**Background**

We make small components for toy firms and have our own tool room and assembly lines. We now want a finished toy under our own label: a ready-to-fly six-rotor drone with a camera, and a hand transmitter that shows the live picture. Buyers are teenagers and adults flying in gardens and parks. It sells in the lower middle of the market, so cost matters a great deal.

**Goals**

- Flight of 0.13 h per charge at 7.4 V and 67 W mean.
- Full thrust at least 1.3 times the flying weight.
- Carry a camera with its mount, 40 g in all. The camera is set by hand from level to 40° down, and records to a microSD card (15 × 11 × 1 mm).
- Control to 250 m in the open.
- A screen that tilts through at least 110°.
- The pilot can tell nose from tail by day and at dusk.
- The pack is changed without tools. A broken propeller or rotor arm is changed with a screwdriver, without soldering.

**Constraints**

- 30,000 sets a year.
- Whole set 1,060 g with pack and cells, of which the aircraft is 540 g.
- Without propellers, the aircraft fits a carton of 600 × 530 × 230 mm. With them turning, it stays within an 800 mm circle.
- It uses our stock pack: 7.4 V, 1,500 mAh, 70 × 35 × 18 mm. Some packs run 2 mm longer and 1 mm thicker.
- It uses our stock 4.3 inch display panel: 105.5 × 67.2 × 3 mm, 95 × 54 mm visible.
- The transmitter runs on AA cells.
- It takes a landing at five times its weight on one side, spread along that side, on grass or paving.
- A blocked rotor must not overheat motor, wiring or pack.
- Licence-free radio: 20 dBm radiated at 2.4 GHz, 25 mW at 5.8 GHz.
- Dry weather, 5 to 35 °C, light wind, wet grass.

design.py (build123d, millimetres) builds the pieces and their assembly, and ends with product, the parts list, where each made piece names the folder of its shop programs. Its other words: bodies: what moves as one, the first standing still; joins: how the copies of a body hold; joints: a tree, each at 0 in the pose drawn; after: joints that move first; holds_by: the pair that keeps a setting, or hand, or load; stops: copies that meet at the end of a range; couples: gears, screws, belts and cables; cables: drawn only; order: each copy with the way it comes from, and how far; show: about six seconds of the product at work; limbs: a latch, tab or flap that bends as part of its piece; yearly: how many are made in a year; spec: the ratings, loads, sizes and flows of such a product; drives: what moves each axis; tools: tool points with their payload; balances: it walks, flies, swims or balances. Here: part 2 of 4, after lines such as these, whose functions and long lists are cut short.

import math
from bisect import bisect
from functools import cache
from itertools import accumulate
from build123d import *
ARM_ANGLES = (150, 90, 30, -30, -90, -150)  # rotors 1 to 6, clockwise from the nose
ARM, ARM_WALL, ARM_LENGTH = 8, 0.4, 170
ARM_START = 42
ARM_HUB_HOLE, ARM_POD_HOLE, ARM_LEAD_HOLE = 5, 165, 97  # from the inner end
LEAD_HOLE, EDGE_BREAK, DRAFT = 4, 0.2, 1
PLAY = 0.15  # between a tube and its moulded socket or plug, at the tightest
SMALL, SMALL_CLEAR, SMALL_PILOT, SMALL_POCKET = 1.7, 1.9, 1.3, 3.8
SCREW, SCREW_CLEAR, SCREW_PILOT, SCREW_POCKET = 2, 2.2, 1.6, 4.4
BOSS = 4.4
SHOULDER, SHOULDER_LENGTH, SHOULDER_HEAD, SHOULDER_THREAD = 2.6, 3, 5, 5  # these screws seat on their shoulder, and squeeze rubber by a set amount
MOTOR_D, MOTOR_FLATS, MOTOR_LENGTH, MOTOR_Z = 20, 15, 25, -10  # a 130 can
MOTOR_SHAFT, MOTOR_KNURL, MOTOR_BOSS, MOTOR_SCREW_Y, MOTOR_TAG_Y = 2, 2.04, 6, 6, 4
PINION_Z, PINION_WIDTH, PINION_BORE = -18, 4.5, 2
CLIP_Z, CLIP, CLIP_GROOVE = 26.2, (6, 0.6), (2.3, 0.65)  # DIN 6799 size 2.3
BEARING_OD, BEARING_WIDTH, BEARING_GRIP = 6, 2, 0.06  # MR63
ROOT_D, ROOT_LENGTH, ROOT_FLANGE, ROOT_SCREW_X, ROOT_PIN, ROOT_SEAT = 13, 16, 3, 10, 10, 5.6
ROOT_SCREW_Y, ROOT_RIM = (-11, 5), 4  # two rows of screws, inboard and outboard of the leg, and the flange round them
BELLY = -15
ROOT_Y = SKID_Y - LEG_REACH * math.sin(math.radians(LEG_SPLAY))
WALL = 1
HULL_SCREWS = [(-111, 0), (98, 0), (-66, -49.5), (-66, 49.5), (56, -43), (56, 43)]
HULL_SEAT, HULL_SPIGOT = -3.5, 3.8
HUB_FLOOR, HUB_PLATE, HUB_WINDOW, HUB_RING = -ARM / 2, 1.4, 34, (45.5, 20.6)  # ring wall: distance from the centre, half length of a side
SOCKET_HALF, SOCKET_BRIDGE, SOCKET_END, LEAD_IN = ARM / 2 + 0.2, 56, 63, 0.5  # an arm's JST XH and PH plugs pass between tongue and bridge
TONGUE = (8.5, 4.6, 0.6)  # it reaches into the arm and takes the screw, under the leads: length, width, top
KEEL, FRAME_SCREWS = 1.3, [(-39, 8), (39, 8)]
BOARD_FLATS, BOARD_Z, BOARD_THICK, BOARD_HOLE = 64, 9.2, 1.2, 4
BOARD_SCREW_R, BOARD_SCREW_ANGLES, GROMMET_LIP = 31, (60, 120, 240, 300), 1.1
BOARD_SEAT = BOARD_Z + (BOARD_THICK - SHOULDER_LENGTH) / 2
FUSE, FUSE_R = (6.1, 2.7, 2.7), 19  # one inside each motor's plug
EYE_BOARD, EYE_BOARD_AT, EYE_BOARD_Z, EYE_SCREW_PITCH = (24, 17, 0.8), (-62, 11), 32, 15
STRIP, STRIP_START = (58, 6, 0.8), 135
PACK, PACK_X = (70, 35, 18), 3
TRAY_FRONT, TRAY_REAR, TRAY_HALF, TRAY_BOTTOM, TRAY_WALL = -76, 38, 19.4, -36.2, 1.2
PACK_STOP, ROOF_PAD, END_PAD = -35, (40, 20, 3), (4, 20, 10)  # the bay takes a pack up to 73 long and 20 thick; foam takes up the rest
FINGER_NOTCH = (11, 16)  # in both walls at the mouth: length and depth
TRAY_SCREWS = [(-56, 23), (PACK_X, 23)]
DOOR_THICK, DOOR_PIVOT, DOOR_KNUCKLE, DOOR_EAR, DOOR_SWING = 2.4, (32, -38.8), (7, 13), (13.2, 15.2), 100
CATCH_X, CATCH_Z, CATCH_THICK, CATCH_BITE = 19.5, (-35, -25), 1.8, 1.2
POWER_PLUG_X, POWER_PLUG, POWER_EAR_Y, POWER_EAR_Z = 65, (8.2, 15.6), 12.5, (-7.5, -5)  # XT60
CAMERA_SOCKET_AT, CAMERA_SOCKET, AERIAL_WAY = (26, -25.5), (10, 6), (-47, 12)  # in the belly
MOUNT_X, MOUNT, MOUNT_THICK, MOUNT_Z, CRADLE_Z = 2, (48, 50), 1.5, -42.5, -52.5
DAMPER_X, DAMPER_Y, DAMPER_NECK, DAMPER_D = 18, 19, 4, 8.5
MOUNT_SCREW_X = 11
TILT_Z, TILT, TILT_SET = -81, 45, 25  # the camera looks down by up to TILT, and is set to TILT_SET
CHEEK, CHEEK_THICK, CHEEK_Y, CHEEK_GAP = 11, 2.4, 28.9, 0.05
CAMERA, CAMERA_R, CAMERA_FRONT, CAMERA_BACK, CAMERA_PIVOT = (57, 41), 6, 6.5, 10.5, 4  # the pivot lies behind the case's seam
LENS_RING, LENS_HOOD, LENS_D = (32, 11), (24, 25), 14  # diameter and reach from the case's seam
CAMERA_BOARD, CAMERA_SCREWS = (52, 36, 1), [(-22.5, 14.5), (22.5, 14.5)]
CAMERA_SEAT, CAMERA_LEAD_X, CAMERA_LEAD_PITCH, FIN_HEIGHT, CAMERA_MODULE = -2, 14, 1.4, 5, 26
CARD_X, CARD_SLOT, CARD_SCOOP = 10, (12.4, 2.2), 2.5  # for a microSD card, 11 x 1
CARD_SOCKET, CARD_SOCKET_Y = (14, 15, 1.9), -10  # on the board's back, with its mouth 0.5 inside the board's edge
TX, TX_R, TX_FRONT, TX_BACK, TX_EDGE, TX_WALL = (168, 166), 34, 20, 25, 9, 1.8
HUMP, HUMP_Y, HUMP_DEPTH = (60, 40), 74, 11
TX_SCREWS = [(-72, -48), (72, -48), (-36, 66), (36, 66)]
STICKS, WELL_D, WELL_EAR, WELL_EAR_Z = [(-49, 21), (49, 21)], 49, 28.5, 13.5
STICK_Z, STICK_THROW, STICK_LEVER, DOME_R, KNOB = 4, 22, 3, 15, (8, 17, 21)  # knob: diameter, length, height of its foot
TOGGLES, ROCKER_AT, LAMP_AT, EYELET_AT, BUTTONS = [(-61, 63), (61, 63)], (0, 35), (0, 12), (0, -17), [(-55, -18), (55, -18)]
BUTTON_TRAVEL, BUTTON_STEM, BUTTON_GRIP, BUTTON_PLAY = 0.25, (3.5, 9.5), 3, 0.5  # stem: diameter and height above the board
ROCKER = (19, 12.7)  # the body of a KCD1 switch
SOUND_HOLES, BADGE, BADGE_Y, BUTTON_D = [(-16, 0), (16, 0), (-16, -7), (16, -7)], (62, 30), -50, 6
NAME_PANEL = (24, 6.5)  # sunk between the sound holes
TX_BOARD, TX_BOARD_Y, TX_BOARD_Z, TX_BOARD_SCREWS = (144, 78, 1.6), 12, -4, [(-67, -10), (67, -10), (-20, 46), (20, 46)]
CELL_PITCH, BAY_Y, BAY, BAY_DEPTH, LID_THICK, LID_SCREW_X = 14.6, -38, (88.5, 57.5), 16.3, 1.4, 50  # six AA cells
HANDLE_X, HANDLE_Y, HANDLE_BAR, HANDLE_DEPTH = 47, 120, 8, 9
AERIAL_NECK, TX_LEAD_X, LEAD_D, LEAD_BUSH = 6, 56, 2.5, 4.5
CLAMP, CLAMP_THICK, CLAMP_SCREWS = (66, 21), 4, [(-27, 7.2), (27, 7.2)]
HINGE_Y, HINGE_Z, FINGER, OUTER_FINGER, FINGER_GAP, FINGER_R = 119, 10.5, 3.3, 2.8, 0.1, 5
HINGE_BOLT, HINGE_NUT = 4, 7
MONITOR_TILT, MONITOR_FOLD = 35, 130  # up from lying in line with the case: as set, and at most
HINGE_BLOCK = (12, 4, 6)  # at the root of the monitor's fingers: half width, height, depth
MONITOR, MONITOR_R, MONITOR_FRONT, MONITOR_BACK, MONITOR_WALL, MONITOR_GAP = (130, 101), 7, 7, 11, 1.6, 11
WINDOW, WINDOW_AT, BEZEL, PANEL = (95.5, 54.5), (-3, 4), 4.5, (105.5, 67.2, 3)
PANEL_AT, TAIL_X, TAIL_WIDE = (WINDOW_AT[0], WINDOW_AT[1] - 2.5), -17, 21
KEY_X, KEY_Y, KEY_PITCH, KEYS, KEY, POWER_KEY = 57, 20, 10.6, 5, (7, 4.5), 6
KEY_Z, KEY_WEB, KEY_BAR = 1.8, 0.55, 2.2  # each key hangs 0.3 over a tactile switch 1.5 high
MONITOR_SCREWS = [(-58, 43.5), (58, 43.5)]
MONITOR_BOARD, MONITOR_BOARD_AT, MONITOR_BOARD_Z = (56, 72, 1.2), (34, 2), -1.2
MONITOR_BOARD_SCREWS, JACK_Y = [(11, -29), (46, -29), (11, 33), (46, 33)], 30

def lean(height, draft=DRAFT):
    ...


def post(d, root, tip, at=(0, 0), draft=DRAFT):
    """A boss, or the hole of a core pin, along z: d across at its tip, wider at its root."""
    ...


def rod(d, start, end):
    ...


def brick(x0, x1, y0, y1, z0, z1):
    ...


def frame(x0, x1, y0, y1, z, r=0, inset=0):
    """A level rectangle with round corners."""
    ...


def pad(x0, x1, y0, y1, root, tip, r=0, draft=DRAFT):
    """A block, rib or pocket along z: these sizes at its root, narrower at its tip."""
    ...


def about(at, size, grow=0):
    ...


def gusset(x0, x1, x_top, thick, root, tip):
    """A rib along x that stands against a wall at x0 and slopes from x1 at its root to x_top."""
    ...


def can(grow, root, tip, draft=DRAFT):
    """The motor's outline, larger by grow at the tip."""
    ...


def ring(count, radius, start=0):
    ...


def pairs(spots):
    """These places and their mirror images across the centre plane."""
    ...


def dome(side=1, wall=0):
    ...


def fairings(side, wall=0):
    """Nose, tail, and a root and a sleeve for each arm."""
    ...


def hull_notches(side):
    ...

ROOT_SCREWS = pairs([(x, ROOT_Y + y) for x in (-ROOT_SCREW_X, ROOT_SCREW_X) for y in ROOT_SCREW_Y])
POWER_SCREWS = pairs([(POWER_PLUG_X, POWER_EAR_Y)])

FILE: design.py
def make_lower_shell():
    floor = BELLY + WALL
    with BuildPart() as room:
        add([dome(-1, WALL), *fairings(-1, WALL)])
        split(bisect_by=Plane.XY.offset(floor), keep=Keep.TOP)
        add([post(SCREW_POCKET + 2.2, BELLY, 2, at, 0.7) for at in HULL_SCREWS], mode=Mode.SUBTRACT)  # screw towers
        add([post(BOSS, BELLY, floor + 6, at) for at in pairs(TRAY_SCREWS)], mode=Mode.SUBTRACT)
        add([post(BOSS, BELLY, top, at) for spots, top in ((POWER_SCREWS, POWER_EAR_Z[0]), (pairs(FRAME_SCREWS), HUB_FLOOR - HUB_PLATE)) for at in spots], mode=Mode.SUBTRACT)
    with BuildPart() as shell:
        add([dome(-1), *fairings(-1)])
        split(bisect_by=Plane.XY.offset(BELLY), keep=Keep.TOP)
        add(room.part, mode=Mode.SUBTRACT)
        for at in HULL_SCREWS:
            add([post(SCREW_POCKET - 0.2, BELLY - 1, HULL_SEAT, at, 0.7), post(SCREW_CLEAR, HULL_SEAT, 0, at, 0), post(HULL_SPIGOT + 0.15, 0, -1.4, at)], mode=Mode.SUBTRACT)
        add([post(SCREW_PILOT - 0.1, BELLY, floor + 6, at, 0.7) for at in pairs(TRAY_SCREWS)], mode=Mode.SUBTRACT)
        add([post(SCREW_PILOT - 0.1, top, floor, at, 0.7) for spots, top in ((POWER_SCREWS, POWER_EAR_Z[0]), (pairs(FRAME_SCREWS), HUB_FLOOR - HUB_PLATE)) for at in spots], mode=Mode.SUBTRACT)
        add(hull_notches(-1), mode=Mode.SUBTRACT)
        with BuildSketch(Plane.XY.offset(BELLY)):  # screw holes, cable ways and cooling slots
            with Locations(ROOT_SCREWS):
                Circle(SCREW_CLEAR / 2)
            with Locations(CAMERA_SOCKET_AT):
                Rectangle(CAMERA_SOCKET[0] + 0.2, CAMERA_SOCKET[1] + 0.2)
            with Locations(AERIAL_WAY):
                Circle(1.5)
            with Locations((POWER_PLUG_X, 0)):
                Rectangle(POWER_PLUG[0] + 0.4, POWER_PLUG[1] + 0.4)
            with Locations(pairs([(x, 29) for x in range(-40, -10, 6)])):
                SlotOverall(10, 2.5, rotation=90)
        extrude(amount=WALL + 2, mode=Mode.SUBTRACT)
    return shell.part


BOARD_SCREWS = [ring(1, BOARD_SCREW_R, a)[0] for a in BOARD_SCREW_ANGLES]
ARM_SCREWS = [ring(1, ARM_START + ARM_HUB_HOLE, a)[0] for a in ARM_ANGLES]


def under_bridge():
    """The outer part of a socket is open below and the inner part above, so that the mould needs no slides."""
    half, bottom, top, slim = SOCKET_HALF, HUB_FLOOR - HUB_PLATE, ARM / 2 + PLAY, lean(ARM + HUB_PLATE, 0.6)
    rows = ((SOCKET_BRIDGE - 0.5, slim, 0), (SOCKET_END - LEAD_IN, 0, 0), (SOCKET_END + 0.2, 0, LEAD_IN))
    return Solid.make_loft([Wire.make_polygon([(x, -half - flare, bottom), (x, half + flare, bottom), (x + rake, half + flare - slim, top + flare), (x + rake, slim - half - flare, top + flare)])
                            for x, rake, flare in rows], ruled=True)


def under_tongue():
    """The window in a socket's floor through which the arm's screw goes in; its top is the tongue's underside, with a lead-in."""
    (length, wide, _), bottom, z = TONGUE, HUB_FLOOR - HUB_PLATE, HUB_FLOOR + ARM_WALL
    end = ARM_START + length
    outline = ((ARM_START, bottom), (end + 0.5, bottom), (end + 0.5, z + 0.75), (end - 1, z), (ARM_START, z))
    return Solid.extrude(Face(Wire.make_polygon([(x, -wide / 2 - 0.2, z) for x, z in outline])), (0, wide + 0.4, 0))


def make_hub_frame():
    """Six square sockets on a plate, tied by a ring wall, with posts for the flight board, and two keels that carry the legs' moment from side to side."""
    bottom, half, (across, side), (length, wide, crown) = HUB_FLOOR - HUB_PLATE, SOCKET_HALF, HUB_RING, TONGUE
    top, belly, reach = ARM / 2 + PLAY + HUB_PLATE, BELLY + WALL, ROOT_Y + ROOT_SCREW_Y[1]
    with BuildPart() as socket:
        add(pad(ARM_START - 2, SOCKET_END, -half - 1.4, half + 1.4, bottom, top, draft=0.6))
        add([pad(ARM_START - 3, SOCKET_BRIDGE, -half, half, top, HUB_FLOOR, draft=0.6), under_bridge()], mode=Mode.SUBTRACT)
        chamfer(socket.edges().filter_by(Axis.Y).sort_by_distance((SOCKET_BRIDGE, 0, HUB_FLOOR))[0], LEAD_IN)  # leads the arm onto the floor
        add(pad(ARM_START - 1.9, ARM_START, -half - 0.5, half + 0.5, HUB_FLOOR, crown, draft=0.6))  # the arm's stop
        add(pad(ARM_START - 1, ARM_START + length, -wide / 2, wide / 2, HUB_FLOOR, crown, draft=0.6))
        add(under_tongue(), mode=Mode.SUBTRACT)
    with BuildPart() as hub:
        with BuildSketch(Plane.XY.offset(bottom)):
            RegularPolygon(ARM_START, 6, major_radius=False)
            with Locations([at for at in ROOT_SCREWS if abs(at[1]) > ROOT_Y]):
                Circle(BOSS / 2 + 0.6)
            Circle(HUB_WINDOW / 2, mode=Mode.SUBTRACT)
            with PolarLocations(29.5, 6, 30):
                RectangleRounded(17, 17, 3, mode=Mode.SUBTRACT)
            with Locations(CAMERA_SOCKET_AT):
                Circle(4, mode=Mode.SUBTRACT)
            with Locations(pairs(FRAME_SCREWS)):
                Circle(SCREW_CLEAR / 2, mode=Mode.SUBTRACT)
        extrude(amount=HUB_PLATE)
        with PolarLocations(0, 6, 30):
            add(socket.part)
        with PolarLocations(0, 6):  # ribs and ring wall
            add(pad(HUB_WINDOW / 2 + 1, across, -0.6, 0.6, HUB_FLOOR, HUB_FLOOR + 4))
            add(pad(across - 0.65, across + 0.65, -side, side, bottom, top, draft=0.6))
        add([pad(x - KEEL / 2, x + KEEL / 2, -reach, reach, bottom, z, draft=0.55) for x in (-ROOT_SCREW_X, ROOT_SCREW_X) for z in (belly, 1)])
        add([post(BOSS, bottom, belly, at) for at in ROOT_SCREWS])  # posts and keels stand on the belly
        add([post(BOSS, HUB_FLOOR, BOARD_SEAT, at) for at in BOARD_SCREWS])
        add([post(SMALL_PILOT - 0.05, crown, HUB_FLOOR, at, 0.7) for at in ARM_SCREWS], mode=Mode.SUBTRACT)
        add([post(SCREW_PILOT - 0.1, belly, bottom + 0.4, at, 0.7) for at in ROOT_SCREWS], mode=Mode.SUBTRACT)
        add([post(d, end, 2, at, 0.7) for at in BOARD_SCREWS for d, end in ((SMALL_PILOT - 0.1, BOARD_SEAT), (2.2, bottom))], mode=Mode.SUBTRACT)
    return hub.part


# ---- Battery tray and door
def tray_mouth():
    """The open end: a lead-in on the floor, and a notch in each wall through which finger and thumb grip the pack."""
    inner, floor, (length, deep) = TRAY_HALF - TRAY_WALL, TRAY_BOTTOM + TRAY_WALL, FINGER_NOTCH
    lead_in = Pos(TRAY_REAR - 2, 0, floor) * Rot(0, 15, 0) * brick(0, 2.4, 0.6 - inner, inner - 0.6, 0, 1)
    return pad(TRAY_REAR - 3, TRAY_REAR + 1.2, -inner, inner, BELLY, floor).fuse(lead_in, pad(TRAY_REAR - length, TRAY_REAR + 1.2, -TRAY_HALF - 1, TRAY_HALF + 1, BELLY, BELLY - deep))


def pivot_hole(d, y0, y1):
    return rod(d, (DOOR_PIVOT[0], y0, DOOR_PIVOT[1]), (DOOR_PIVOT[0], y1, DOOR_PIVOT[1]))


def lug(x, half, y0, y1, root, axis):
    """A lug that hangs from root, with bevelled corners round an axis along y."""
    slim, way = lean(axis - root, 0.7), math.copysign(1, axis - root)
    rows = ((root, half + slim, 0), (axis + way * 0.42 * half, half + slim, slim), (axis + way * half, 0.42 * half + slim, slim + lean(half, 0.7)))
    return Solid.make_loft([frame(x - w, x + w, y0, y1, z, inset=i) for z, w, i in rows], ruled=True)


MOUNT_SCREWS = [(MOUNT_X + s * MOUNT_SCREW_X, 0) for s in (-1, 1)]
DOOR_X, CATCH_Y = TRAY_REAR + 0.15, TRAY_HALF + CATCH_BITE + 0.3
CATCH_TAB = (CATCH_X - 6.6, CATCH_Y + 3.6)  # its tip stands 5 clear of the wall, for a fingertip


def make_battery_tray():
    floor, inner = TRAY_BOTTOM + TRAY_WALL, TRAY_HALF - TRAY_WALL
    with BuildPart() as tray:
        add(pad(TRAY_FRONT, TRAY_REAR + 8, -TRAY_HALF, TRAY_HALF, BELLY, TRAY_BOTTOM, 6))
        add(Pos(TRAY_REAR, 0, BELLY) * Rot(0, DRAFT, 0) * brick(0, 20, -30, 30, -30, 5), mode=Mode.SUBTRACT)
        add(pad(TRAY_FRONT + TRAY_WALL, TRAY_REAR + 8, -inner, inner, BELLY, floor, 6 - TRAY_WALL), mode=Mode.SUBTRACT)
        add(tray_mouth(), mode=Mode.SUBTRACT)
        add(pad(PACK_STOP - 1.5, PACK_STOP, -inner - 0.4, inner + 0.4, floor, BELLY - 4, draft=0.7))  # the pack's stop
        with BuildSketch(Plane.XY.offset(BELLY)):
            with Locations(pairs([(x, y - 0.5) for x, y in TRAY_SCREWS])):
                RectangleRounded(7, 7.4, 1)
            with Locations(pairs(TRAY_SCREWS)):
                Circle(SCREW_CLEAR / 2, mode=Mode.SUBTRACT)
        extrude(amount=-1.6)
        add(pad(CATCH_X - 0.1, CATCH_X + 2, inner + 0.3, CATCH_Y - 0.05, BELLY, TRAY_BOTTOM + 0.3, draft=0.55))  # the door's catch
        add([lug(DOOR_PIVOT[0], 2.2, s * DOOR_EAR[0], s * DOOR_EAR[1], TRAY_BOTTOM, DOOR_PIVOT[1]) for s in (-1, 1)])
        add(pivot_hole(SMALL_CLEAR, -TRAY_HALF, TRAY_HALF), mode=Mode.SUBTRACT)
        add([post(BOSS + 0.4, TRAY_BOTTOM, MOUNT_Z + MOUNT_THICK, at) for at in MOUNT_SCREWS])
        add([post(SCREW_PILOT - 0.05, MOUNT_Z, floor - 1, at, 0.7) for at in MOUNT_SCREWS], mode=Mode.SUBTRACT)
    return tray.part


def make_battery_door():
    """It swings down on two screws; a finger at its side snaps behind a rib of the tray, and ends in a flared tab."""
    (x, z), (tab_x, tab_y), hook, back, face = DOOR_PIVOT, CATCH_TAB, CATCH_Y - CATCH_BITE - 0.2, CATCH_Y + CATCH_THICK, DOOR_X + DOOR_THICK
    with BuildPart() as door:
        add([pad(DOOR_X, face, -TRAY_HALF, TRAY_HALF, z, top, draft=0.6) for top in (BELLY - 0.4, z - 2.3)])
        for s in (-1, 1):
            y0, y1 = (s * y for y in DOOR_KNUCKLE)
            add([pad(x - 2, DOOR_X + 0.5, y0, y1, z, z + 1.6, draft=2), pad(x - 2.3, DOOR_X + 0.5, y0, y1, z, z - 2.3, draft=2)])  # its heel stops the swing
        add(pivot_hole(SMALL_PILOT, -TRAY_HALF, TRAY_HALF), mode=Mode.SUBTRACT)
        with BuildSketch(Plane.XY.offset(CATCH_Z[0])):
            Polygon((CATCH_X - 2.7, back), (tab_x + 1.3, tab_y + 1.2), CATCH_TAB, (CATCH_X - 3.4, CATCH_Y + 0.1), (CATCH_X - 0.8, hook), (CATCH_X - 0.15, hook), (CATCH_X - 0.15, CATCH_Y),
                    (DOOR_X - 1, CATCH_Y), (DOOR_X + 0.15, CATCH_Y - 1.15), (DOOR_X + 0.15, TRAY_HALF - 1), (face - 0.15, TRAY_HALF - 1), (face - 0.15, back), align=None)
        extrude(amount=CATCH_Z[1] - CATCH_Z[0], dir=(0, 0, 1), taper=0.55)
        add(pad(DOOR_X - 1, face + 1, -6, 6, BELLY, BELLY - 8), mode=Mode.SUBTRACT)  # for the pack's leads
    return door.part


# ---- Camera
DAMPERS = pairs([(MOUNT_X - DAMPER_X, DAMPER_Y), (MOUNT_X + DAMPER_X, DAMPER_Y)])


def damper_plate(z, hole):
    """A waisted plate with a hole for each damper, and two holes for the screws or their driver."""
    with BuildSketch(Plane.XY.offset(z)) as plate:
        with Locations((MOUNT_X, 0)):
            RectangleRounded(*MOUNT, 6)
        with Locations(pairs([(MOUNT_X, MOUNT[1] / 2)])):
            RectangleRounded(20, 16, 5, mode=Mode.SUBTRACT)
        with Locations(DAMPERS):
            Circle(DAMPER_NECK / 2, mode=Mode.SUBTRACT)
        with Locations(MOUNT_SCREWS):
            Circle(hole / 2, mode=Mode.SUBTRACT)
    return plate.sketch


def make_mount_plate():
    with BuildPart() as plate:
        extrude(damper_plate(MOUNT_Z, SCREW_CLEAR), MOUNT_THICK)
    return plate.part


def tilt_hole(y0, y1):
    return rod(SHOULDER + 0.2, (MOUNT_X, y0, TILT_Z), (MOUNT_X, y1, TILT_Z))


CHEEK_ROOT = CHEEK_Y + CHEEK_GAP - lean(CRADLE_Z - TILT_Z, 0.7)
CHEEK_FACE = CHEEK_ROOT + CHEEK_THICK - lean(CRADLE_Z - TILT_Z, 0.7)


def make_camera_cradle():
    """The lower damper plate, with a yoke whose cheeks two rubber washers press against the camera."""
    top, fin = TILT_Z + CAMERA[1] / 2, Vector(-CAMERA_PIVOT, 0, CAMERA[1] / 2 + FIN_HEIGHT).rotate(Axis.Y, -TILT) + Vector(MOUNT_X, 0, TILT_Z)
    with BuildPart() as cradle:
        extrude(damper_plate(CRADLE_Z, SCREW_POCKET), MOUNT_THICK)
        for s in (-1, 1):
            add(Solid.extrude(Face(Wire.make_polygon([(MOUNT_X + k * half, s * y, CRADLE_Z) for k in (1, -1) for half, y in ((12, 12), (12, 22), (CHEEK / 2 + 0.4, CHEEK_ROOT + CHEEK_THICK))[::k]])), (0, 0, MOUNT_THICK)))
            add(lug(MOUNT_X, CHEEK / 2, s * CHEEK_ROOT, s * (CHEEK_ROOT + CHEEK_THICK), CRADLE_Z, TILT_Z))
            add(pad(MOUNT_X + s * 3.8, MOUNT_X + s * 5, -CHEEK_ROOT - 0.5, CHEEK_ROOT + 0.5, CRADLE_Z, CRADLE_Z - 2.4))
            add(pad(MOUNT_X - 7.2, MOUNT_X - 5.6, s * 4, s * 9, CRADLE_Z, top - 0.03))  # the level stops
        add(pad(fin.X - 2.6, fin.X + lean(CRADLE_Z - fin.Z) - 0.02, -4, 4, CRADLE_Z, fin.Z - 1.5))  # the stop at full tilt
        add(tilt_hole(-40, 40), mode=Mode.SUBTRACT)
    return cradle.part


def tub(size, r, depth, edge, wall=0, at=(0, 0), draft=1.5):
    """The solid form of half a case on z = 0, or with wall the room inside it; a negative depth hangs down."""
    way = math.copysign(1, depth)
    face = Face(frame(at[0] - size[0] / 2, at[0] + size[0] / 2, at[1] - size[1] / 2, at[1] + size[1] / 2, 0, r, wall))
    solid = Solid.extrude_taper(face if face.normal_at().Z * way > 0 else -face, (0, 0, depth - way * wall), draft)
    return solid.fillet(edge - wall, solid.faces().sort_by(Axis.Z)[-1 if way > 0 else 0].edges())


# The camera's halves have z along the line of sight and y upward.
CAMERA_PLANE = Plane((-CAMERA_PIVOT, 0, 0), x_dir=(0, -1, 0), z_dir=(-1, 0, 0))


def make_camera_front():
    with BuildPart() as room:
        add(tub(CAMERA, CAMERA_R, CAMERA_FRONT, 3, WALL))
        add([post(d - 2 * WALL, 3, reach - WALL) for d, reach in (LENS_RING, (LENS_HOOD[0], LENS_HOOD[1] - 1.5))])
        add([post(BOSS - 0.4, CAMERA_FRONT, CAMERA_BOARD[2], at) for at in pairs(CAMERA_SCREWS)], mode=Mode.SUBTRACT)
    with BuildPart() as front:
        add(tub(CAMERA, CAMERA_R, CAMERA_FRONT, 3))
        add([post(d, 3, reach) for d, reach in (LENS_RING, LENS_HOOD)])
        add(room.part, mode=Mode.SUBTRACT)
        add([post(LENS_HOOD[0] - 5, LENS_HOOD[1], LENS_HOOD[1] - 1.5, draft=30), post(LENS_D + 0.3, LENS_HOOD[1], LENS_HOOD[1] - 4, draft=0)], mode=Mode.SUBTRACT)
        add([post(SMALL_PILOT - 0.1, 0, CAMERA_FRONT - WALL, at, 0.7) for at in pairs(CAMERA_SCREWS)], mode=Mode.SUBTRACT)
    return front.part


def card_scoop(wall=0):
    """A groove down the underside, behind the card, for a fingernail; where it meets the seam it is the card's slot."""
    half, h = CARD_SLOT[0] / 2 + 0.2 + wall, CAMERA[1] / 2
    return pad(-CARD_X - half, -CARD_X + half, -h - 1, CARD_SCOOP + 0.2 - h + wall, -CAMERA_BACK, -CARD_SLOT[1] if wall else 0)


def camera_notches():
    """The card's scoop and the way for the lead."""
    h = CAMERA[1] / 2
    return [card_scoop(), pad(CAMERA_LEAD_X - 2.5, CAMERA_LEAD_X + 2.5, h - WALL - 0.6, h + 0.5, 0.5, -4.5)]


PIVOT_BOSS = CAMERA[0] / 2 - 5.5


def pivot_pilot(s, reach=CHEEK_Y + 1):
    return rod(SMALL_PILOT, (s * (PIVOT_BOSS - 0.5), 0, -CAMERA_PIVOT), (s * reach, 0, -CAMERA_PIVOT))


def make_camera_back():
    top = CAMERA[1] / 2
    with BuildPart() as room:
        add(tub(CAMERA, CAMERA_R, -CAMERA_BACK, 3, WALL))
        add([post(SMALL_POCKET + 2, -CAMERA_BACK, 1, at) for at in pairs(CAMERA_SCREWS)], mode=Mode.SUBTRACT)
        add([pad(x - 2, x + 2, v, v * 1.6, -CAMERA_BACK, 1) for x, v in pairs(CAMERA_SCREWS)], mode=Mode.SUBTRACT)
        add([pad(s * PIVOT_BOSS, s * CHEEK_Y, -2.1, 2.1, -CAMERA_BACK, 2.1 - CAMERA_PIVOT) for s in (-1, 1)], mode=Mode.SUBTRACT)
        add(card_scoop(WALL + 0.2), mode=Mode.SUBTRACT)
    with BuildPart() as back:
        add(tub(CAMERA, CAMERA_R, -CAMERA_BACK, 3))
        add(pad(-CHEEK_Y, CHEEK_Y, -4, 4, 0, -CAMERA_PIVOT - 3.4, draft=0.6))  # friction pads for the cheeks, and the fin that ends the tilt
        add(pad(-2.5, 2.5, top - 1, top + FIN_HEIGHT, 0, -2))
        add(room.part, mode=Mode.SUBTRACT)
        for at in pairs(CAMERA_SCREWS):
            add([post(SMALL_POCKET - 0.2, -CAMERA_BACK, CAMERA_SEAT, at), post(SMALL_CLEAR, CAMERA_SEAT, 0, at, 0)], mode=Mode.SUBTRACT)
        add([pivot_pilot(-1), pivot_pilot(1), *camera_notches()], mode=Mode.SUBTRACT)
        with BuildSketch(Plane.XY.offset(-CAMERA_BACK)):  # cooling slots for the video sender
            with GridLocations(5, 1, 6, 1):
                SlotOverall(20, 2, rotation=90)
        extrude(amount=WALL, mode=Mode.SUBTRACT)
    return back.part


# ---- Circuit boards, bare
def board(size, holes=(), hole=SMALL_CLEAR + 0.1, centre=(0, 0)):
    with BuildPart() as laminate:
        with BuildSketch():
            with Locations(centre):
                RectangleRounded(size[0], size[1], 1)
            if holes:
                with Locations(list(holes)):
                    Circle(hole / 2, mode=Mode.SUBTRACT)
        extrude(amount=size[2])
    return laminate.part


def make_flight_board():
    with BuildPart() as laminate:
        with BuildSketch():
            RegularPolygon(BOARD_FLATS / 2, 6, major_radius=False)
            with Locations(BOARD_SCREWS):
                Circle(BOARD_HOLE / 2, mode=Mode.SUBTRACT)
        extrude(amount=BOARD_THICK)
    return laminate.part


EYE_HOLES, EYE_CENTRE = [(-EYE_SCREW_PITCH / 2, 0), (EYE_SCREW_PITCH / 2, 0)], (0, EYE_BOARD[1] / 2 - 3)


def make_eye_board():
    return board(EYE_BOARD, EYE_HOLES, centre=EYE_CENTRE)


def make_light_strip():
    return board(STRIP)


def make_camera_board():
    return board(CAMERA_BOARD, pairs(CAMERA_SCREWS))


# ---- Transmitter
def tx_form(way, wall=0):
    depth = TX_FRONT if way > 0 else -TX_BACK
    return tub(TX, TX_R, depth, TX_EDGE, wall) + tub(HUMP, 16, way * HUMP_DEPTH, 6, wall, (0, HUMP_Y))


HUMP_END = HUMP_Y + HUMP[1] / 2
WELL_SCREWS = [(x, y + s * WELL_EAR) for x, y in STICKS for s in (-1, 1)]


def tx_notches(side):
    """Where the aerial and the monitor's lead pass between the halves."""
    top = TX[1] / 2
    half = AERIAL_NECK / 2 + 0.1
    return [pad(-half, half, HUMP_END - TX_WALL - 0.6, HUMP_END + 0.5, -side * 0.5, side * (half - 0.07)), rod(LEAD_BUSH, (TX_LEAD_X, top - TX_WALL - 1.5, 0), (TX_LEAD_X, top + 0.5, 0))]

def make_tx_front():
    ceiling, board_top = TX_FRONT - TX_WALL, TX_BOARD_Z + TX_BOARD[2]
    with BuildPart() as front:
        add(tx_form(1))
        add(tx_form(1, TX_WALL), mode=Mode.SUBTRACT)
        for spots, tip, deep in ((TX_SCREWS, 0, 15), (TX_BOARD_SCREWS, board_top, 15), (WELL_SCREWS, WELL_EAR_Z, 5.3)):  # bosses
            add([post(BOSS, ceiling + 0.3, tip, at, 0.7) for at in spots])
            add([post(SCREW_PILOT - 0.15, tip, tip + deep, at, 0.7) for at in spots], mode=Mode.SUBTRACT)
        add([post(9, ceiling + 0.3, TX_FRONT - 3, at) for at in TOGGLES] + [post(6, ceiling + 0.3, TX_FRONT - 5, EYELET_AT)])
        with BuildSketch(Plane.XY.offset(TX_FRONT)):
            for spots, d in ((STICKS, WELL_D + 0.4), (TOGGLES, 6.2), (BUTTONS, BUTTON_D + 0.4), (SOUND_HOLES, 2), ([LAMP_AT], 3.1), ([EYELET_AT], 2.3)):
                with Locations(spots):
                    Circle(d / 2)
            with Locations(ROCKER_AT):
                Rectangle(ROCKER[1] + 0.3, ROCKER[0] + 0.2)
        extrude(amount=-5, mode=Mode.SUBTRACT)
        add(pad(-BADGE[0] / 2, BADGE[0] / 2, BADGE_Y - BADGE[1] / 2, BADGE_Y + BADGE[1] / 2, TX_FRONT, TX_FRONT - 0.4, 3), mode=Mode.SUBTRACT)
        add(pad(*about((0, 0), NAME_PANEL), TX_FRONT, TX_FRONT - 0.4, 1), mode=Mode.SUBTRACT)
        add(tx_notches(1), mode=Mode.SUBTRACT)
    return front.part


def handle_outline(inset, z):
    """The carrying handle seen from the front, set in from both edges."""
    outer, inner = HANDLE_X - inset, HANDLE_X - HANDLE_BAR + inset
    top, under, foot = HANDLE_Y - inset, HANDLE_Y - HANDLE_BAR + inset, TX[1] / 2 - 1 + 2 * inset
    half = [(inner - 4, under), (inner, under - 5), (inner, foot), (outer, foot), (outer, top - 12), (outer - 9, top)]
    return Wire.make_polygon([(x, y, z) for x, y in half] + [(-x, y, z) for x, y in half[::-1]])


LID = (2 * LID_SCREW_X + 10, BAY[1] + 5)
LID_SCREWS, LID_SEAT = [(-LID_SCREW_X, BAY_Y), (LID_SCREW_X, BAY_Y)], -TX_BACK + 3.3
CELL_XS, CELL_Z = [(k - 2.5) * CELL_PITCH for k in range(6)], -TX_BACK + LID_THICK + 7.25
BAY_ENDS = (BAY_Y - BAY[1] / 2, BAY_Y + BAY[1] / 2)
FAR_LINKS, NEAR_LINKS = [k * 2 * CELL_PITCH for k in (-1, 0, 1)], [-CELL_PITCH, CELL_PITCH]


def bay_block(size, grow, top):
    slack = grow + lean(top + TX_BACK)
    return pad(-size[0] / 2 - slack, size[0] / 2 + slack, BAY_Y - size[1] / 2 - slack, BAY_Y + size[1] / 2 + slack, -TX_BACK - (not grow), top + grow)


def make_tx_back():
    roof = BAY_DEPTH - TX_BACK
    with BuildPart() as room:
        add(tx_form(-1, TX_WALL))
        add([bay_block(BAY, TX_WALL, roof), bay_block(LID, TX_WALL, LID_THICK - TX_BACK)], mode=Mode.SUBTRACT)  # cell bay
        add([post(SCREW_POCKET + 3, -TX_BACK, 1, at) for at in TX_SCREWS], mode=Mode.SUBTRACT)
        add([post(d, -TX_BACK, top, at) for at in LID_SCREWS for d, top in ((10.4, LID_SEAT + TX_WALL), (BOSS, LID_SEAT + 7))], mode=Mode.SUBTRACT)
    with BuildPart() as handle:
        add(Solid.make_loft([handle_outline(0, 0), handle_outline(lean(HANDLE_DEPTH), -HANDLE_DEPTH)], ruled=True))
        add(Solid.make_loft([handle_outline(1.9, -HANDLE_DEPTH), handle_outline(2.1, -TX_WALL)], ruled=True), mode=Mode.SUBTRACT)
    with BuildPart() as back:
        add([tx_form(-1), handle.part])
        add([room.part, bay_block(BAY, 0, roof), bay_block(LID, 0, LID_THICK - TX_BACK)], mode=Mode.SUBTRACT)
        for at in TX_SCREWS:
            add([post(SCREW_POCKET, -TX_BACK, HULL_SEAT, at), post(SCREW_CLEAR, HULL_SEAT, 0, at, 0)], mode=Mode.SUBTRACT)
        for at in LID_SCREWS:
            add([post(7.2, -TX_BACK, LID_SEAT, at), post(SCREW_PILOT - 0.1, LID_SEAT, LID_SEAT + 7, at, 0.7)], mode=Mode.SUBTRACT)
        for xs, y, way in ((FAR_LINKS, BAY_ENDS[1], -1), (NEAR_LINKS + CELL_XS[::5], BAY_ENDS[0], 1)):  # slots for the contacts' tags
            add([brick(x - 1.48, x + 1.48, y + way * 0.05, y + way * 1.05, roof - 0.5, roof + 3) for x in xs], mode=Mode.SUBTRACT)
        add(tx_notches(-1), mode=Mode.SUBTRACT)
    return back.part


def make_cell_lid():
    with BuildPart() as lid:
        add(pad(0.2 - LID[0] / 2, LID[0] / 2 - 0.2, BAY_Y - LID[1] / 2 + 0.2, BAY_Y + LID[1] / 2 - 0.2, -TX_BACK, LID_THICK - TX_BACK, 1))
        add([post(6.8, 1 - TX_BACK, LID_SEAT, at) for at in LID_SCREWS])
        add([post(d, -TX_BACK, top, at, 0) for at in LID_SCREWS for d, top in ((SCREW_POCKET - 0.2, LID_SEAT - LID_THICK), (SCREW_CLEAR, LID_SEAT))], mode=Mode.SUBTRACT)
    return lid.part


WELL_FOOT, WELL_FLOOR = WELL_EAR_Z - 1.5, STICK_Z + 8.5


def make_stick_well():
    r, top, mouth = WELL_D / 2, TX_FRONT + 0.4, 12.8
    with BuildPart() as well:
        with BuildSketch(Plane.XZ):
            Polygon((r, top), (r - 1.5, top), (15, WELL_FLOOR + 1.3), (mouth, WELL_FLOOR + 1.3), (mouth, WELL_FLOOR), (15.5, WELL_FLOOR), (r - 2.6, top - 2.6), (r - 1.5, top - 2.6),
                    (r - 1.3, WELL_FOOT), (r + 0.12, WELL_FOOT), align=None)
        revolve(axis=Axis.Z)
        with BuildSketch(Plane.XY.offset(WELL_FOOT)):  # screw ears
            SlotCenterToCenter(2 * WELL_EAR, 6, rotation=90)
            Circle(r - 0.5, mode=Mode.SUBTRACT)
            with Locations(pairs([(0, WELL_EAR)])):
                Circle(SCREW_CLEAR / 2, mode=Mode.SUBTRACT)
        extrude(amount=WELL_EAR_Z - WELL_FOOT)
    return well.part


SKIRT_Z = 4  # above the stick's pivot


def make_stick_dome():
    with BuildPart() as skirt:
        Sphere(DOME_R)
        Sphere(DOME_R - 1.3, mode=Mode.SUBTRACT)
        split(bisect_by=Plane.XY.offset(SKIRT_Z))
        add([post(6, DOME_R - 1.2, 9), post(6, DOME_R - 1.2, KNOB[2] - STICK_Z)])
        add(post(STICK_LEVER + 0.2, 8, DOME_R + 5, draft=0), mode=Mode.SUBTRACT)
    return skirt.part


KNOB_WAIST, KNOB_HEAD, KNOB_CONE, KNOB_THREAD, LEVER_THREAD = 6.5, 7, 1.5, 7, 5  # M3


def make_stick_knob():
    """It screws onto the lever, and clamps the dome against the lever's collar."""
    d, length, _ = KNOB
    with BuildPart() as knob:
        with BuildSketch(Plane.XZ):
            Polygon((0, 0), (KNOB_WAIST / 2, 0), (KNOB_WAIST / 2, length - KNOB_HEAD - KNOB_CONE), (d / 2, length - KNOB_HEAD), (d / 2, length), (0, length), align=None)
        revolve(axis=Axis.Z)
        add(post(STICK_LEVER, 0, KNOB_THREAD, draft=0), mode=Mode.SUBTRACT)
    return knob.part


BUTTON_SEAT, BUTTON_COLLAR = TX_BOARD_Z + TX_BOARD[2] + BUTTON_STEM[1], TX_FRONT - TX_WALL - BUTTON_PLAY


def make_button():
    """It stands on the switch's stem; its collar keeps it in the case."""
    collar = BUTTON_COLLAR
    with BuildPart() as button:
        add([post(BUTTON_D, collar - 1.2, BUTTON_SEAT - BUTTON_GRIP), post(BUTTON_D + 2.5, collar, collar - 1.2), post(BUTTON_D - 0.1, collar, TX_FRONT + 2)])
        add([post(2.2, BUTTON_SEAT, TX_FRONT + 0.6, draft=0.7), post(BUTTON_STEM[0] + PLAY, BUTTON_SEAT - BUTTON_GRIP, BUTTON_SEAT, draft=0)], mode=Mode.SUBTRACT)
    return button.part


# ---- Monitor bracket: two plates that four screws draw onto the handle
CLAMP_Y = HANDLE_Y - HANDLE_BAR / 2
CLAMP_HOLES = [(x, CLAMP_Y + y) for x, y in pairs(CLAMP_SCREWS)]
FINGER_PITCH = FINGER + FINGER_GAP
FORK_HALF = 2 * FINGER_PITCH - FINGER / 2 + OUTER_FINGER


def clamp_plate(root, tip):
    return pad(-CLAMP[0] / 2, CLAMP[0] / 2, CLAMP_Y - CLAMP[1] / 2, CLAMP_Y + CLAMP[1] / 2, root, tip, 2.5)


def make_bracket():
    slim, stop, (half, _, depth) = lean(HINGE_Z - CLAMP_THICK, 0.55), FINGER_R + 0.03, HINGE_BLOCK
    with BuildPart() as fingers:
        with BuildSketch(Plane.YZ):
            with Locations((HINGE_Y, HINGE_Z)):
                Circle(FINGER_R)
            Polygon((HINGE_Y - 7, 1), (HINGE_Y + 7, 1), (HINGE_Y + FINGER_R - 0.1, HINGE_Z + 1), (HINGE_Y - FINGER_R + 0.1, HINGE_Z + 1), align=None)
        extrude(amount=FORK_HALF + 1, both=True)
        spans = ((-FORK_HALF, OUTER_FINGER), (-FINGER / 2, FINGER), (FORK_HALF - OUTER_FINGER, OUTER_FINGER))
        add(Compound([pad(x - slim, x + thick + slim, HINGE_Y - 9, HINGE_Y + 9, CLAMP_THICK, HINGE_Z + 6, draft=0.55) for x, thick in spans]), mode=Mode.INTERSECT)
    with BuildPart() as rests:  # the monitor's fingers lie on them when it is folded
        foot, crown = [Vector(along, stop).rotate(Axis.Z, MONITOR_FOLD) + Vector(HINGE_Y, HINGE_Z) for along in (3, 9)]
        with BuildSketch(Plane.YZ):
            Polygon((foot.X + 0.2, 1), foot, crown, crown - Vector(1.5, 0), (CLAMP_Y - CLAMP[1] / 2 + 0.2, 1), align=None)
        extrude(amount=FORK_HALF, both=True)
        add(Compound([pad(s * 1.2, s * 5.5, HINGE_Y - 20, HINGE_Y, 1, HINGE_Z + 6, draft=0.55) for s in (-1, 1)]), mode=Mode.INTERSECT)
    with BuildPart() as bracket:
        add([clamp_plate(0, CLAMP_THICK), fingers.part, rests.part])
        add(pad(-2 * half, 2 * half, HINGE_Y + 1, HINGE_Y + MONITOR_GAP - 0.2, 0, HINGE_Z - depth - 0.03, 2.5))  # the ledge on which the monitor lies
        add([pad(-FORK_HALF - 3, 0.5 - FORK_HALF, HINGE_Y + s * (HINGE_NUT / 2 + 0.05), HINGE_Y + s * (HINGE_NUT / 2 + 1.5), CLAMP_THICK, HINGE_Z + 2, draft=0.6) for s in (-1, 1)])  # they keep the nut from turning
        add([rod(HINGE_BOLT + 0.2, (-10, HINGE_Y, HINGE_Z), (10, HINGE_Y, HINGE_Z)), *(post(SCREW_CLEAR, 0, CLAMP_THICK, at, 0) for at in CLAMP_HOLES)], mode=Mode.SUBTRACT)
    return bracket.part


def make_clamp():
    with BuildPart() as clamp:
        add(clamp_plate(-HANDLE_DEPTH - 2, -HANDLE_DEPTH))
        add([post(BOSS, -HANDLE_DEPTH, -0.4, at) for at in CLAMP_HOLES])
        add([pad(x, -x, y - 0.7, y + 0.7, -HANDLE_DEPTH, -1) for x, y in CLAMP_HOLES[:2]])
        add([post(SCREW_PILOT - 0.1, 0, -HANDLE_DEPTH - 0.5, at, 0.7) for at in CLAMP_HOLES], mode=Mode.SUBTRACT)
    return clamp.part


# ---- Monitor
MONITOR_PIVOT = -MONITOR[1] / 2 - MONITOR_GAP
KEY_SPOTS = [(KEY_X, KEY_Y - k * KEY_PITCH) for k in range(KEYS)]
PANEL_Z = MONITOR_FRONT - MONITOR_WALL - PANEL[2]
JACK_Z = MONITOR_BOARD_Z - 2.5


def key_shapes(z, grow=0):
    """A round power key above four oval ones."""
    with BuildSketch(Plane.XY.offset(z)) as keys:
        with Locations(KEY_SPOTS[0]):
            Circle(POWER_KEY / 2 + grow)
        with Locations(KEY_SPOTS[1:]):
            SlotOverall(KEY[0] + 2 * grow, KEY[1] + 2 * grow)
    return keys.sketch


def make_monitor_front():
    ceiling = MONITOR_FRONT - MONITOR_WALL
    x0, x1, y0, y1 = about(PANEL_AT, PANEL, 0.15)
    with BuildPart() as front:
        add(tub(MONITOR, MONITOR_R, MONITOR_FRONT, 3))
        add(tub(MONITOR, MONITOR_R, MONITOR_FRONT, 3, MONITOR_WALL), mode=Mode.SUBTRACT)
        add([post(BOSS, ceiling + 0.3, 0, at) for at in pairs(MONITOR_SCREWS)])  # bosses and the panel's ribs
        add([pad(*box, ceiling, PANEL_Z) for box in ((x0 - 1.1, x0, y0 + 8, y1 - 8), (x1, x1 + 1.1, y0 + 8, y1 - 8), (x0 + 8, x1 - 8, y1, y1 + 1.1),
                                                        (x0 + 8, TAIL_X - TAIL_WIDE / 2 - 2, y0 - 1.1, y0), (TAIL_X + TAIL_WIDE / 2 + 2, x1 - 8, y0 - 1.1, y0))])
        add([post(SCREW_PILOT - 0.1, 0, ceiling + 0.4, at, 0.7) for at in pairs(MONITOR_SCREWS)], mode=Mode.SUBTRACT)
        add([pad(*about(WINDOW_AT, WINDOW, BEZEL), MONITOR_FRONT, ceiling + 0.8, draft=80), brick(*about(WINDOW_AT, WINDOW), 0, MONITOR_FRONT)], mode=Mode.SUBTRACT)
        extrude(key_shapes(ceiling, 0.25), MONITOR_WALL, mode=Mode.SUBTRACT)
        add(pad(-24, 24, -47, -41, MONITOR_FRONT, MONITOR_FRONT - 0.3), mode=Mode.SUBTRACT)  # the shallow panel over the hinge
    return front.part


def jack_notch():
    return pad(MONITOR[0] / 2 - MONITOR_WALL - 0.6, MONITOR[0] / 2 + 0.5, JACK_Y - 2.8, JACK_Y + 2.8, 0.5, JACK_Z - 2.7)


def make_monitor_back():
    floor, edge, (half, high, depth) = MONITOR_WALL - MONITOR_BACK, -MONITOR[1] / 2, HINGE_BLOCK
    with BuildPart() as fingers:
        with BuildSketch(Plane.YZ):
            with Locations((MONITOR_PIVOT, 0)):
                Circle(FINGER_R - 0.2)
            Polygon((MONITOR_PIVOT + 1.5, -FINGER_R), (edge + 1, -FINGER_R), (edge + 1, 0), (edge - 0.2, 0), (edge - 0.6, FINGER_R), (MONITOR_PIVOT + 1.5, FINGER_R), (MONITOR_PIVOT, 4), (MONITOR_PIVOT, -4), align=None)
        extrude(amount=FORK_HALF, both=True)
        slabs = [[pad(x - FINGER / 2, x + FINGER / 2, MONITOR_PIVOT - 9, edge + 5, 0, z, draft=0.6) for z in (-6, 6)] for x in (-FINGER_PITCH, FINGER_PITCH)]
        add(Compound([(low + high).solid() for low, high in slabs]), mode=Mode.INTERSECT)
    with BuildPart() as room:
        add(tub(MONITOR, MONITOR_R, -MONITOR_BACK, 4, MONITOR_WALL))
        add([post(SCREW_POCKET + 2.4, -MONITOR_BACK, 1, at) for at in pairs(MONITOR_SCREWS)], mode=Mode.SUBTRACT)
        add([Pos(k * FINGER_PITCH, edge) * Rot(0, 0, 90) * gusset(0, 34, 8, 1.4, -MONITOR_BACK, 0) for k in (-1, 1)], mode=Mode.SUBTRACT)  # ribs behind the hinge
    with BuildPart() as back:
        add([tub(MONITOR, MONITOR_R, -MONITOR_BACK, 4), fingers.part, pad(-half, half, edge - high, edge + 1.5, 0, -depth, 1)])
        add(pad(-half, half, edge - high, edge - 0.3, 0, FINGER_R, 1))
        add(room.part, mode=Mode.SUBTRACT)
        add([post(BOSS - 0.4, floor, MONITOR_BOARD_Z, at) for at in MONITOR_BOARD_SCREWS])  # for the board and behind the panel
        add([post(2.4, floor, PANEL_Z, (x, PANEL_AT[1] + y)) for x, y in pairs([(-48, 28), (0, 28)])])
        add([post(SMALL_PILOT - 0.1, MONITOR_BOARD_Z, floor, at, 0.7) for at in MONITOR_BOARD_SCREWS], mode=Mode.SUBTRACT)
        for at in pairs(MONITOR_SCREWS):
            add([post(SCREW_POCKET - 0.2, -MONITOR_BACK, HULL_SEAT, at), post(SCREW_CLEAR, HULL_SEAT, 0, at, 0)], mode=Mode.SUBTRACT)
        add([rod(HINGE_BOLT + 0.2, (-10, MONITOR_PIVOT, 0), (10, MONITOR_PIVOT, 0)), jack_notch()], mode=Mode.SUBTRACT)
    return back.part


def make_keypad():
    """A rubber mat: each key hangs on a thin web between two bars, which the case clamps to the board."""
    bars, wide = [(KEY_X, KEY_Y - (k - 0.5) * KEY_PITCH) for k in range(KEYS + 1)], KEY[0] + 2
    with BuildPart() as mat:
        add(pad(*about(KEY_SPOTS[KEYS // 2], (wide, KEYS * KEY_PITCH + KEY_BAR), 0.3), KEY_Z, KEY_Z + KEY_WEB))
        add([pad(*about(at, (wide, KEY_BAR)), KEY_Z, z) for at in bars for z in (0, MONITOR_FRONT - MONITOR_WALL + 0.2)])
        extrude(key_shapes(KEY_Z), MONITOR_FRONT + 1.2 - KEY_Z, taper=DRAFT)
    return mat.part


def make_tx_board():
    return board(TX_BOARD, TX_BOARD_SCREWS, SCREW_CLEAR, (0, TX_BOARD_Y))


def make_monitor_board():
    return board(MONITOR_BOARD, MONITOR_BOARD_SCREWS, centre=MONITOR_BOARD_AT)


# ---- Bought parts, to their catalogue sizes
def turned(*outline):
    """A round part from its outline of radius and height."""
    with BuildPart() as part:
        with BuildSketch(Plane.XZ):
            Polygon(*outline, align=None)
        revolve(axis=Axis.Z)
    return part.part


def joined(*solids, less=()):
    with BuildPart() as part:
        add(list(solids))
        if less:
            add(list(less), mode=Mode.SUBTRACT)
    return part.part


@cache
def make_screw(d, length, tapping=True):
    """Pan head with a cross recess; its origin is under the head."""
    head, high, point = (0.95 * d, 0.83 * d, 0.8 * d) if tapping else (d, 0.8 * d, 0.12 * d)
    blank = turned((0, -length), (d * (0.1 if tapping else 0.38), -length), (d / 2, point - length), (d / 2, 0), (head, 0), (head, 0.55 * high), (0.66 * head, high), (0, high))
    return joined(blank, less=[Rot(0, 0, a) * brick(-0.5 * d, 0.5 * d, -0.12 * d, 0.12 * d, 0.45 * high, high) for a in (0, 90)])


@cache
def make_shoulder_screw():
    """A thread-forming screw with a flat flange head; its origin is under the shoulder."""
    top = SHOULDER_LENGTH + 1.2
    blank = turned((0, -SHOULDER_THREAD), (0.2, -SHOULDER_THREAD), (SMALL / 2, 1.2 - SHOULDER_THREAD), (SMALL / 2, 0), (SHOULDER / 2, 0), (SHOULDER / 2, SHOULDER_LENGTH),
                   (SHOULDER_HEAD / 2, SHOULDER_LENGTH), (SHOULDER_HEAD / 2, top - 0.6), (1.5, top), (0, top))
    return joined(blank, less=[Rot(0, 0, a) * brick(-0.9, 0.9, -0.2, 0.2, top - 0.8, top) for a in (0, 90)])


def make_nut(d, flats, high, dome=0):
    with BuildPart() as nut:
        with BuildSketch():
            RegularPolygon(flats / 2, 6, major_radius=False)
        extrude(amount=high)
        if dome:
            add([post(flats - 0.5, high, dome - flats / 2 + 0.25, draft=0), Pos(0, 0, dome - flats / 2 + 0.25) * Solid.make_sphere(flats / 2 - 0.25, angle1=0)])
        add(post(d, 0, 0.6 * dome or high, draft=0), mode=Mode.SUBTRACT)
    return nut.part


def make_bearing_ring(seat, race):
    track = [(race / 2 + out, BEARING_WIDTH / 2 + z) for out, z in ((0, 0.4), (0.3, 0.2), (0.3, -0.2), (0, -0.4))]
    return turned((race / 2, 0), (seat / 2, 0), (seat / 2, BEARING_WIDTH), (race / 2, BEARING_WIDTH), *track)


MOTOR_TAG, MOTOR_TAG_Z, MOTOR_THREAD = 2, MOTOR_LENGTH - 3, 2
WASHER = 1.5  # fitted 1.25


def make_motor_can():
    """Its front face is on z = 0, with the shaft downward; the tags stand out of the flat that faces the arm."""
    tags = [brick(-MOTOR_FLATS / 2 - MOTOR_TAG, 1 - MOTOR_FLATS / 2, y - 1, y + 1, MOTOR_TAG_Z, MOTOR_TAG_Z + 0.3) for y in (-MOTOR_TAG_Y, MOTOR_TAG_Y)]
    holes = [post(MOTOR_THREAD, 0, 2.5, (0, y), 0) for y in (-MOTOR_SCREW_Y, MOTOR_SCREW_Y)]
    return joined(can(0, 0, MOTOR_LENGTH, 0), post(MOTOR_BOSS, 0, -1.6, draft=0), post(10, MOTOR_LENGTH, MOTOR_LENGTH + 2, draft=0), *tags,
                  less=[*holes, post(MOTOR_SHAFT + 0.06, -2, MOTOR_LENGTH + 2, draft=0), post(13, 3, MOTOR_LENGTH - 4, draft=0)])


def make_motor_armature():
    """The shaft stands out at the back too, so that the pinion is pressed on against it, flush with its tip."""
    tip = PINION_Z - MOTOR_Z
    knurl = post(MOTOR_KNURL, tip + 0.3, tip + PINION_WIDTH, draft=0)
    return joined(post(MOTOR_SHAFT, tip, MOTOR_LENGTH + 2.5, draft=0), post(12.6, 3.1, MOTOR_LENGTH - 4.1, draft=0), knurl)


def make_clip():
    bore = CLIP_GROOVE[0]
    return joined(post(CLIP[0], 0, CLIP[1], draft=0), less=[post(bore, 0, CLIP[1], draft=0), brick(0, CLIP[0], -0.42 * bore, 0.42 * bore, 0, CLIP[1])])


def make_grommet():
    r, neck, top = 2.75, BOARD_HOLE / 2, BOARD_THICK + GROMMET_LIP
    return turned((SHOULDER / 2, -GROMMET_LIP), (r, -GROMMET_LIP), (r, 0), (neck, 0), (neck, BOARD_THICK), (r, BOARD_THICK), (r, top), (SHOULDER / 2, top))


def make_damper():
    gap, neck = MOUNT_Z - CRADLE_Z - MOUNT_THICK, DAMPER_NECK / 2
    half = [(DAMPER_D / 2, 0.8), (3.4, 2.6), (2.6, gap / 2 - 1.2), (3.4, gap / 2 - 0.8), (3.4, gap / 2), (neck, gap / 2), (neck, gap / 2 + MOUNT_THICK), (3, gap / 2 + MOUNT_THICK), (2.2, gap / 2 + 3), (1, gap / 2 + 3), (1, 3), (2.8, 0.8)]
    return turned(*half, *[(r, -z) for r, z in half[::-1]])


MOTOR_PLUG, SMALL_PLUG, CAMERA_HEADER = (7.4, 5.8, 9, 2.5), (5.9, 4.5, 7.5, 2), (7.9, 4.5, 7.5, 2)  # length, width, height, pitch
CELL_PLUG, SUPPLY_PLUG = MOTOR_PLUG, CAMERA_HEADER  # JST XH for the cells, three-pole JST PH for rocker and monitor: no 9 V lead fits a signal's socket


def make_plug(size):
    """A keyed header with its plug pushed home."""
    length, width, high, _ = size
    return joined(brick(-length / 2, length / 2, -width / 2, width / 2, 0, high - 2), brick(0.7 - length / 2, length / 2 - 0.7, 0.7 - width / 2, width / 2 - 0.7, 0, high),
                  brick(-0.5, 0.5, 0, width / 2, 0, high))


def make_pack():
    with BuildPart() as pack:
        Box(*PACK, align=(Align.CENTER, Align.CENTER, Align.MIN))
        fillet(pack.edges(), 2)
    return pack.part


def make_pad(size):
    """Self-adhesive foam, at its free size."""
    return brick(*about((0, 0), size), 0, size[2])


SOCKET_TOP, PLUG_END = POWER_EAR_Z[1], BELLY - 9


def make_power_socket():
    x, y = POWER_PLUG[0] / 2, POWER_PLUG[1] / 2
    ears = pad(-x, x, -POWER_EAR_Y - x, POWER_EAR_Y + x, *POWER_EAR_Z, 3, 0)
    return joined(brick(-x, x, -y, y, BELLY, SOCKET_TOP), ears,
                  less=[brick(0.7 - x, x - 0.7, 0.7 - y, y - 0.7, BELLY, BELLY + 7), *(post(SCREW_CLEAR, *POWER_EAR_Z, (0, s * POWER_EAR_Y), 0) for s in (-1, 1))])


def make_power_plug():
    x, y = POWER_PLUG[0] / 2, POWER_PLUG[1] / 2
    return joined(brick(-x, x, -y, y, PLUG_END, BELLY), brick(0.69 - x, x - 0.69, 0.69 - y, y - 0.69, BELLY, BELLY + 7))


CAMERA_SOCKET_Z, CAMERA_PLUG_END, CAMERA_PLUG_PITCH = (-4, 8), -10, 2.5  # from the belly


def panel_barbs(x, face, way):
    """A sprung barb at each end of a snap-in part; it catches the panel's inner face."""
    return [Solid.extrude(Face(Wire.make_polygon([(s * x, -2, face), (s * (x + 0.6), -2, face), (s * x, -2, face + way * 6)])), (0, 4, 0)) for s in (-1, 1)]


def make_camera_socket():
    (low, high), x = CAMERA_SOCKET_Z, CAMERA_SOCKET[0] / 2
    return joined(brick(*about((0, 0), CAMERA_SOCKET), low, high), brick(*about((0, 0), CAMERA_SOCKET, 1), -1, 0), *panel_barbs(x, WALL + 0.05, 1),
                  less=[brick(*about((0, 0), CAMERA_SOCKET, -0.8), low, low + 6)])


def make_camera_plug():
    low = CAMERA_SOCKET_Z[0]
    return joined(brick(*about((0, 0), CAMERA_SOCKET, -0.3), CAMERA_PLUG_END, low), brick(*about((0, 0), CAMERA_SOCKET, -0.79), low, low + 6))


def make_camera_module():
    """A board with the recorder, the video encoder and the image sensor, under an M12 x 0.5 lens holder with its lens."""
    tip, half = LENS_HOOD[1] - 1.6, CAMERA_MODULE / 2
    chips = [brick(-7, 7, s * 8.5, s * (half - 0.7), 1, 2.2) for s in (-1, 1)]
    return joined(brick(-half, half, -half, half, 0, 1), *chips, brick(-8, 8, -8, 8, 1, 4),
                  turned((0, 4), (6.5, 4), (6.5, 13), (6, 13), (6, 18), (LENS_D / 2, 18), (LENS_D / 2, tip - 1), (5, tip - 1), (4, tip - 1.8), (0, tip - 1.2)))


def make_radio_module(length, width):
    return joined(brick(-length / 2, length / 2, -width / 2, width / 2, 0, 0.8), brick(1.5 - length / 2, length / 2 - 1.5, 1.5 - width / 2, width / 2 - 1.5, 0, 3))


def make_card_socket():
    """It stands on its board; the card goes in from -y, and stands out by 1."""
    return joined(brick(*about((0, 0), CARD_SOCKET), 0, CARD_SOCKET[2]), less=[brick(-5.6, 5.6, -8, 6.5, 0.4, 1.5)])


def make_fuse():
    return brick(*about((0, 0), FUSE), 0, FUSE[2])


def make_stick_base():
    """Two potentiometers and the centring springs round a pivot at the origin."""
    foot, throw = TX_BOARD_Z + TX_BOARD[2] - STICK_Z, math.radians(STICK_THROW)
    gate = turned((0, 0), (1.52 / math.cos(throw), 0), (1.52 / math.cos(throw) + 7 * math.tan(throw), 7), (0, 7))
    return joined(brick(-8, 8, -8, 8, foot, 6), brick(0, 11, -4.7, 4.7, foot, 4), brick(-4.7, 4.7, 0, 11, foot, 4), less=[Solid.make_sphere(4.56), gate])


LEVER_TIP = KNOB[2] - STICK_Z + LEVER_THREAD


def make_stick_lever():
    return joined(Solid.make_sphere(4.5), post(4, 7.6, 9, draft=0), post(STICK_LEVER, 0, LEVER_TIP, draft=0))


def make_toggle():
    lever = turned((0, 5), (1.3, 5), (1.6, 13.4), (1, 14.6), (0, 14.8))
    return joined(brick(-6.5, 6.5, -4, 4, -13, -3), brick(-5, 5, -0.4, 0.4, -18.1, -13), post(6, -3, 5, draft=0), lever)


def make_rocker():
    x, y = ROCKER[0] / 2, ROCKER[1] / 2
    return joined(brick(-x, x, -y, y, -11, 0), *panel_barbs(x, -TX_WALL - 0.05, -1), brick(-3.9, 3.9, -2.4, 2.4, -17.1, -11), brick(-10.5, 10.5, -7.5, 7.5, 0, 2),
                  Solid.extrude(Face(Wire.make_polygon([(-8.3, -5, 2), (8.3, -5, 2), (8.3, -5, 5), (0, -5, 3), (-8.3, -5, 3)])), (0, 10, 0)))


def make_lamp():
    return joined(turned((0, 0), (1.9, 0), (1.9, 1), (1.5, 1), (1.5, 3.7), (1, 4.8), (0, 5.2)), brick(-1.5, 1.5, -0.25, 0.25, -4, 0))


def make_eyelet():
    return joined(turned((0, -5), (1.5, -5), (1.5, 0), (3, 0), (3, 1), (0, 1)), Pos(0, 0, 4) * Rot(90, 0, 0) * Solid.make_torus(2.8, 0.9))


def make_tact_switch():
    return joined(brick(-3, 3, -3, 3, 0, 3.5), less=[post(BUTTON_STEM[0] + 0.1, 1, 3.5, draft=0), post(4.6, 1.2, 2.8, draft=0)])


def make_tact_plunger():
    return joined(post(BUTTON_STEM[0], 1 + BUTTON_TRAVEL, BUTTON_STEM[1], draft=0), post(4.5, 2, 2.8, draft=0))


def make_friction_washer():
    return turned((SHOULDER / 2, 0), (SHOULDER_HEAD / 2, 0), (SHOULDER_HEAD / 2, WASHER), (SHOULDER / 2, WASHER))


def make_lead_grommet():
    """It fills the notch in the camera's top and grips the three leads."""
    top = CAMERA[1] / 2
    flanges = [brick(-3.3, 3.3, y, y + 0.7, -4.4, -0.1) for y in (top + 0.02, top - WALL - 0.85)]
    return joined(brick(-2.4, 2.4, top - WALL - 0.5, top + 0.5, -4.45, -0.05), *flanges, less=[rod(0.9, (x, top - 3, -2.6), (x, top + 2, -2.6)) for x in (-CAMERA_LEAD_PITCH, 0, CAMERA_LEAD_PITCH)])


def make_lead_bush():
    """The halves of the case pinch it onto the monitor's lead; z leaves the case."""
    bore, neck, inner = LEAD_D / 2, LEAD_BUSH / 2 + 0.15, -TX_WALL - 1.5
    return turned((bore, inner - 1), (3.2, inner - 1), (3.2, inner), (neck, inner), (neck, 0), (3.2, 0), (3.2, 0.8), (1.9, 3), (bore, 3))


def make_cell():
    return turned((0, 0), (6.75, 0), (7.15, 0.5), (7.15, 48.6), (6.75, 49.1), (2.55, 49.1), (2.55, 50.3), (0, 50.3))


CONTACT_PLATE, CONTACT_NUB = 0.5, 0.7
CONTACT_SPRING = BAY[1] - 50.3 - 2 * CONTACT_PLATE - CONTACT_NUB - 0.1  # as fitted; 9 free, so that it presses an LR6 cell of 49.2 to 50.5 by 2.5 or more
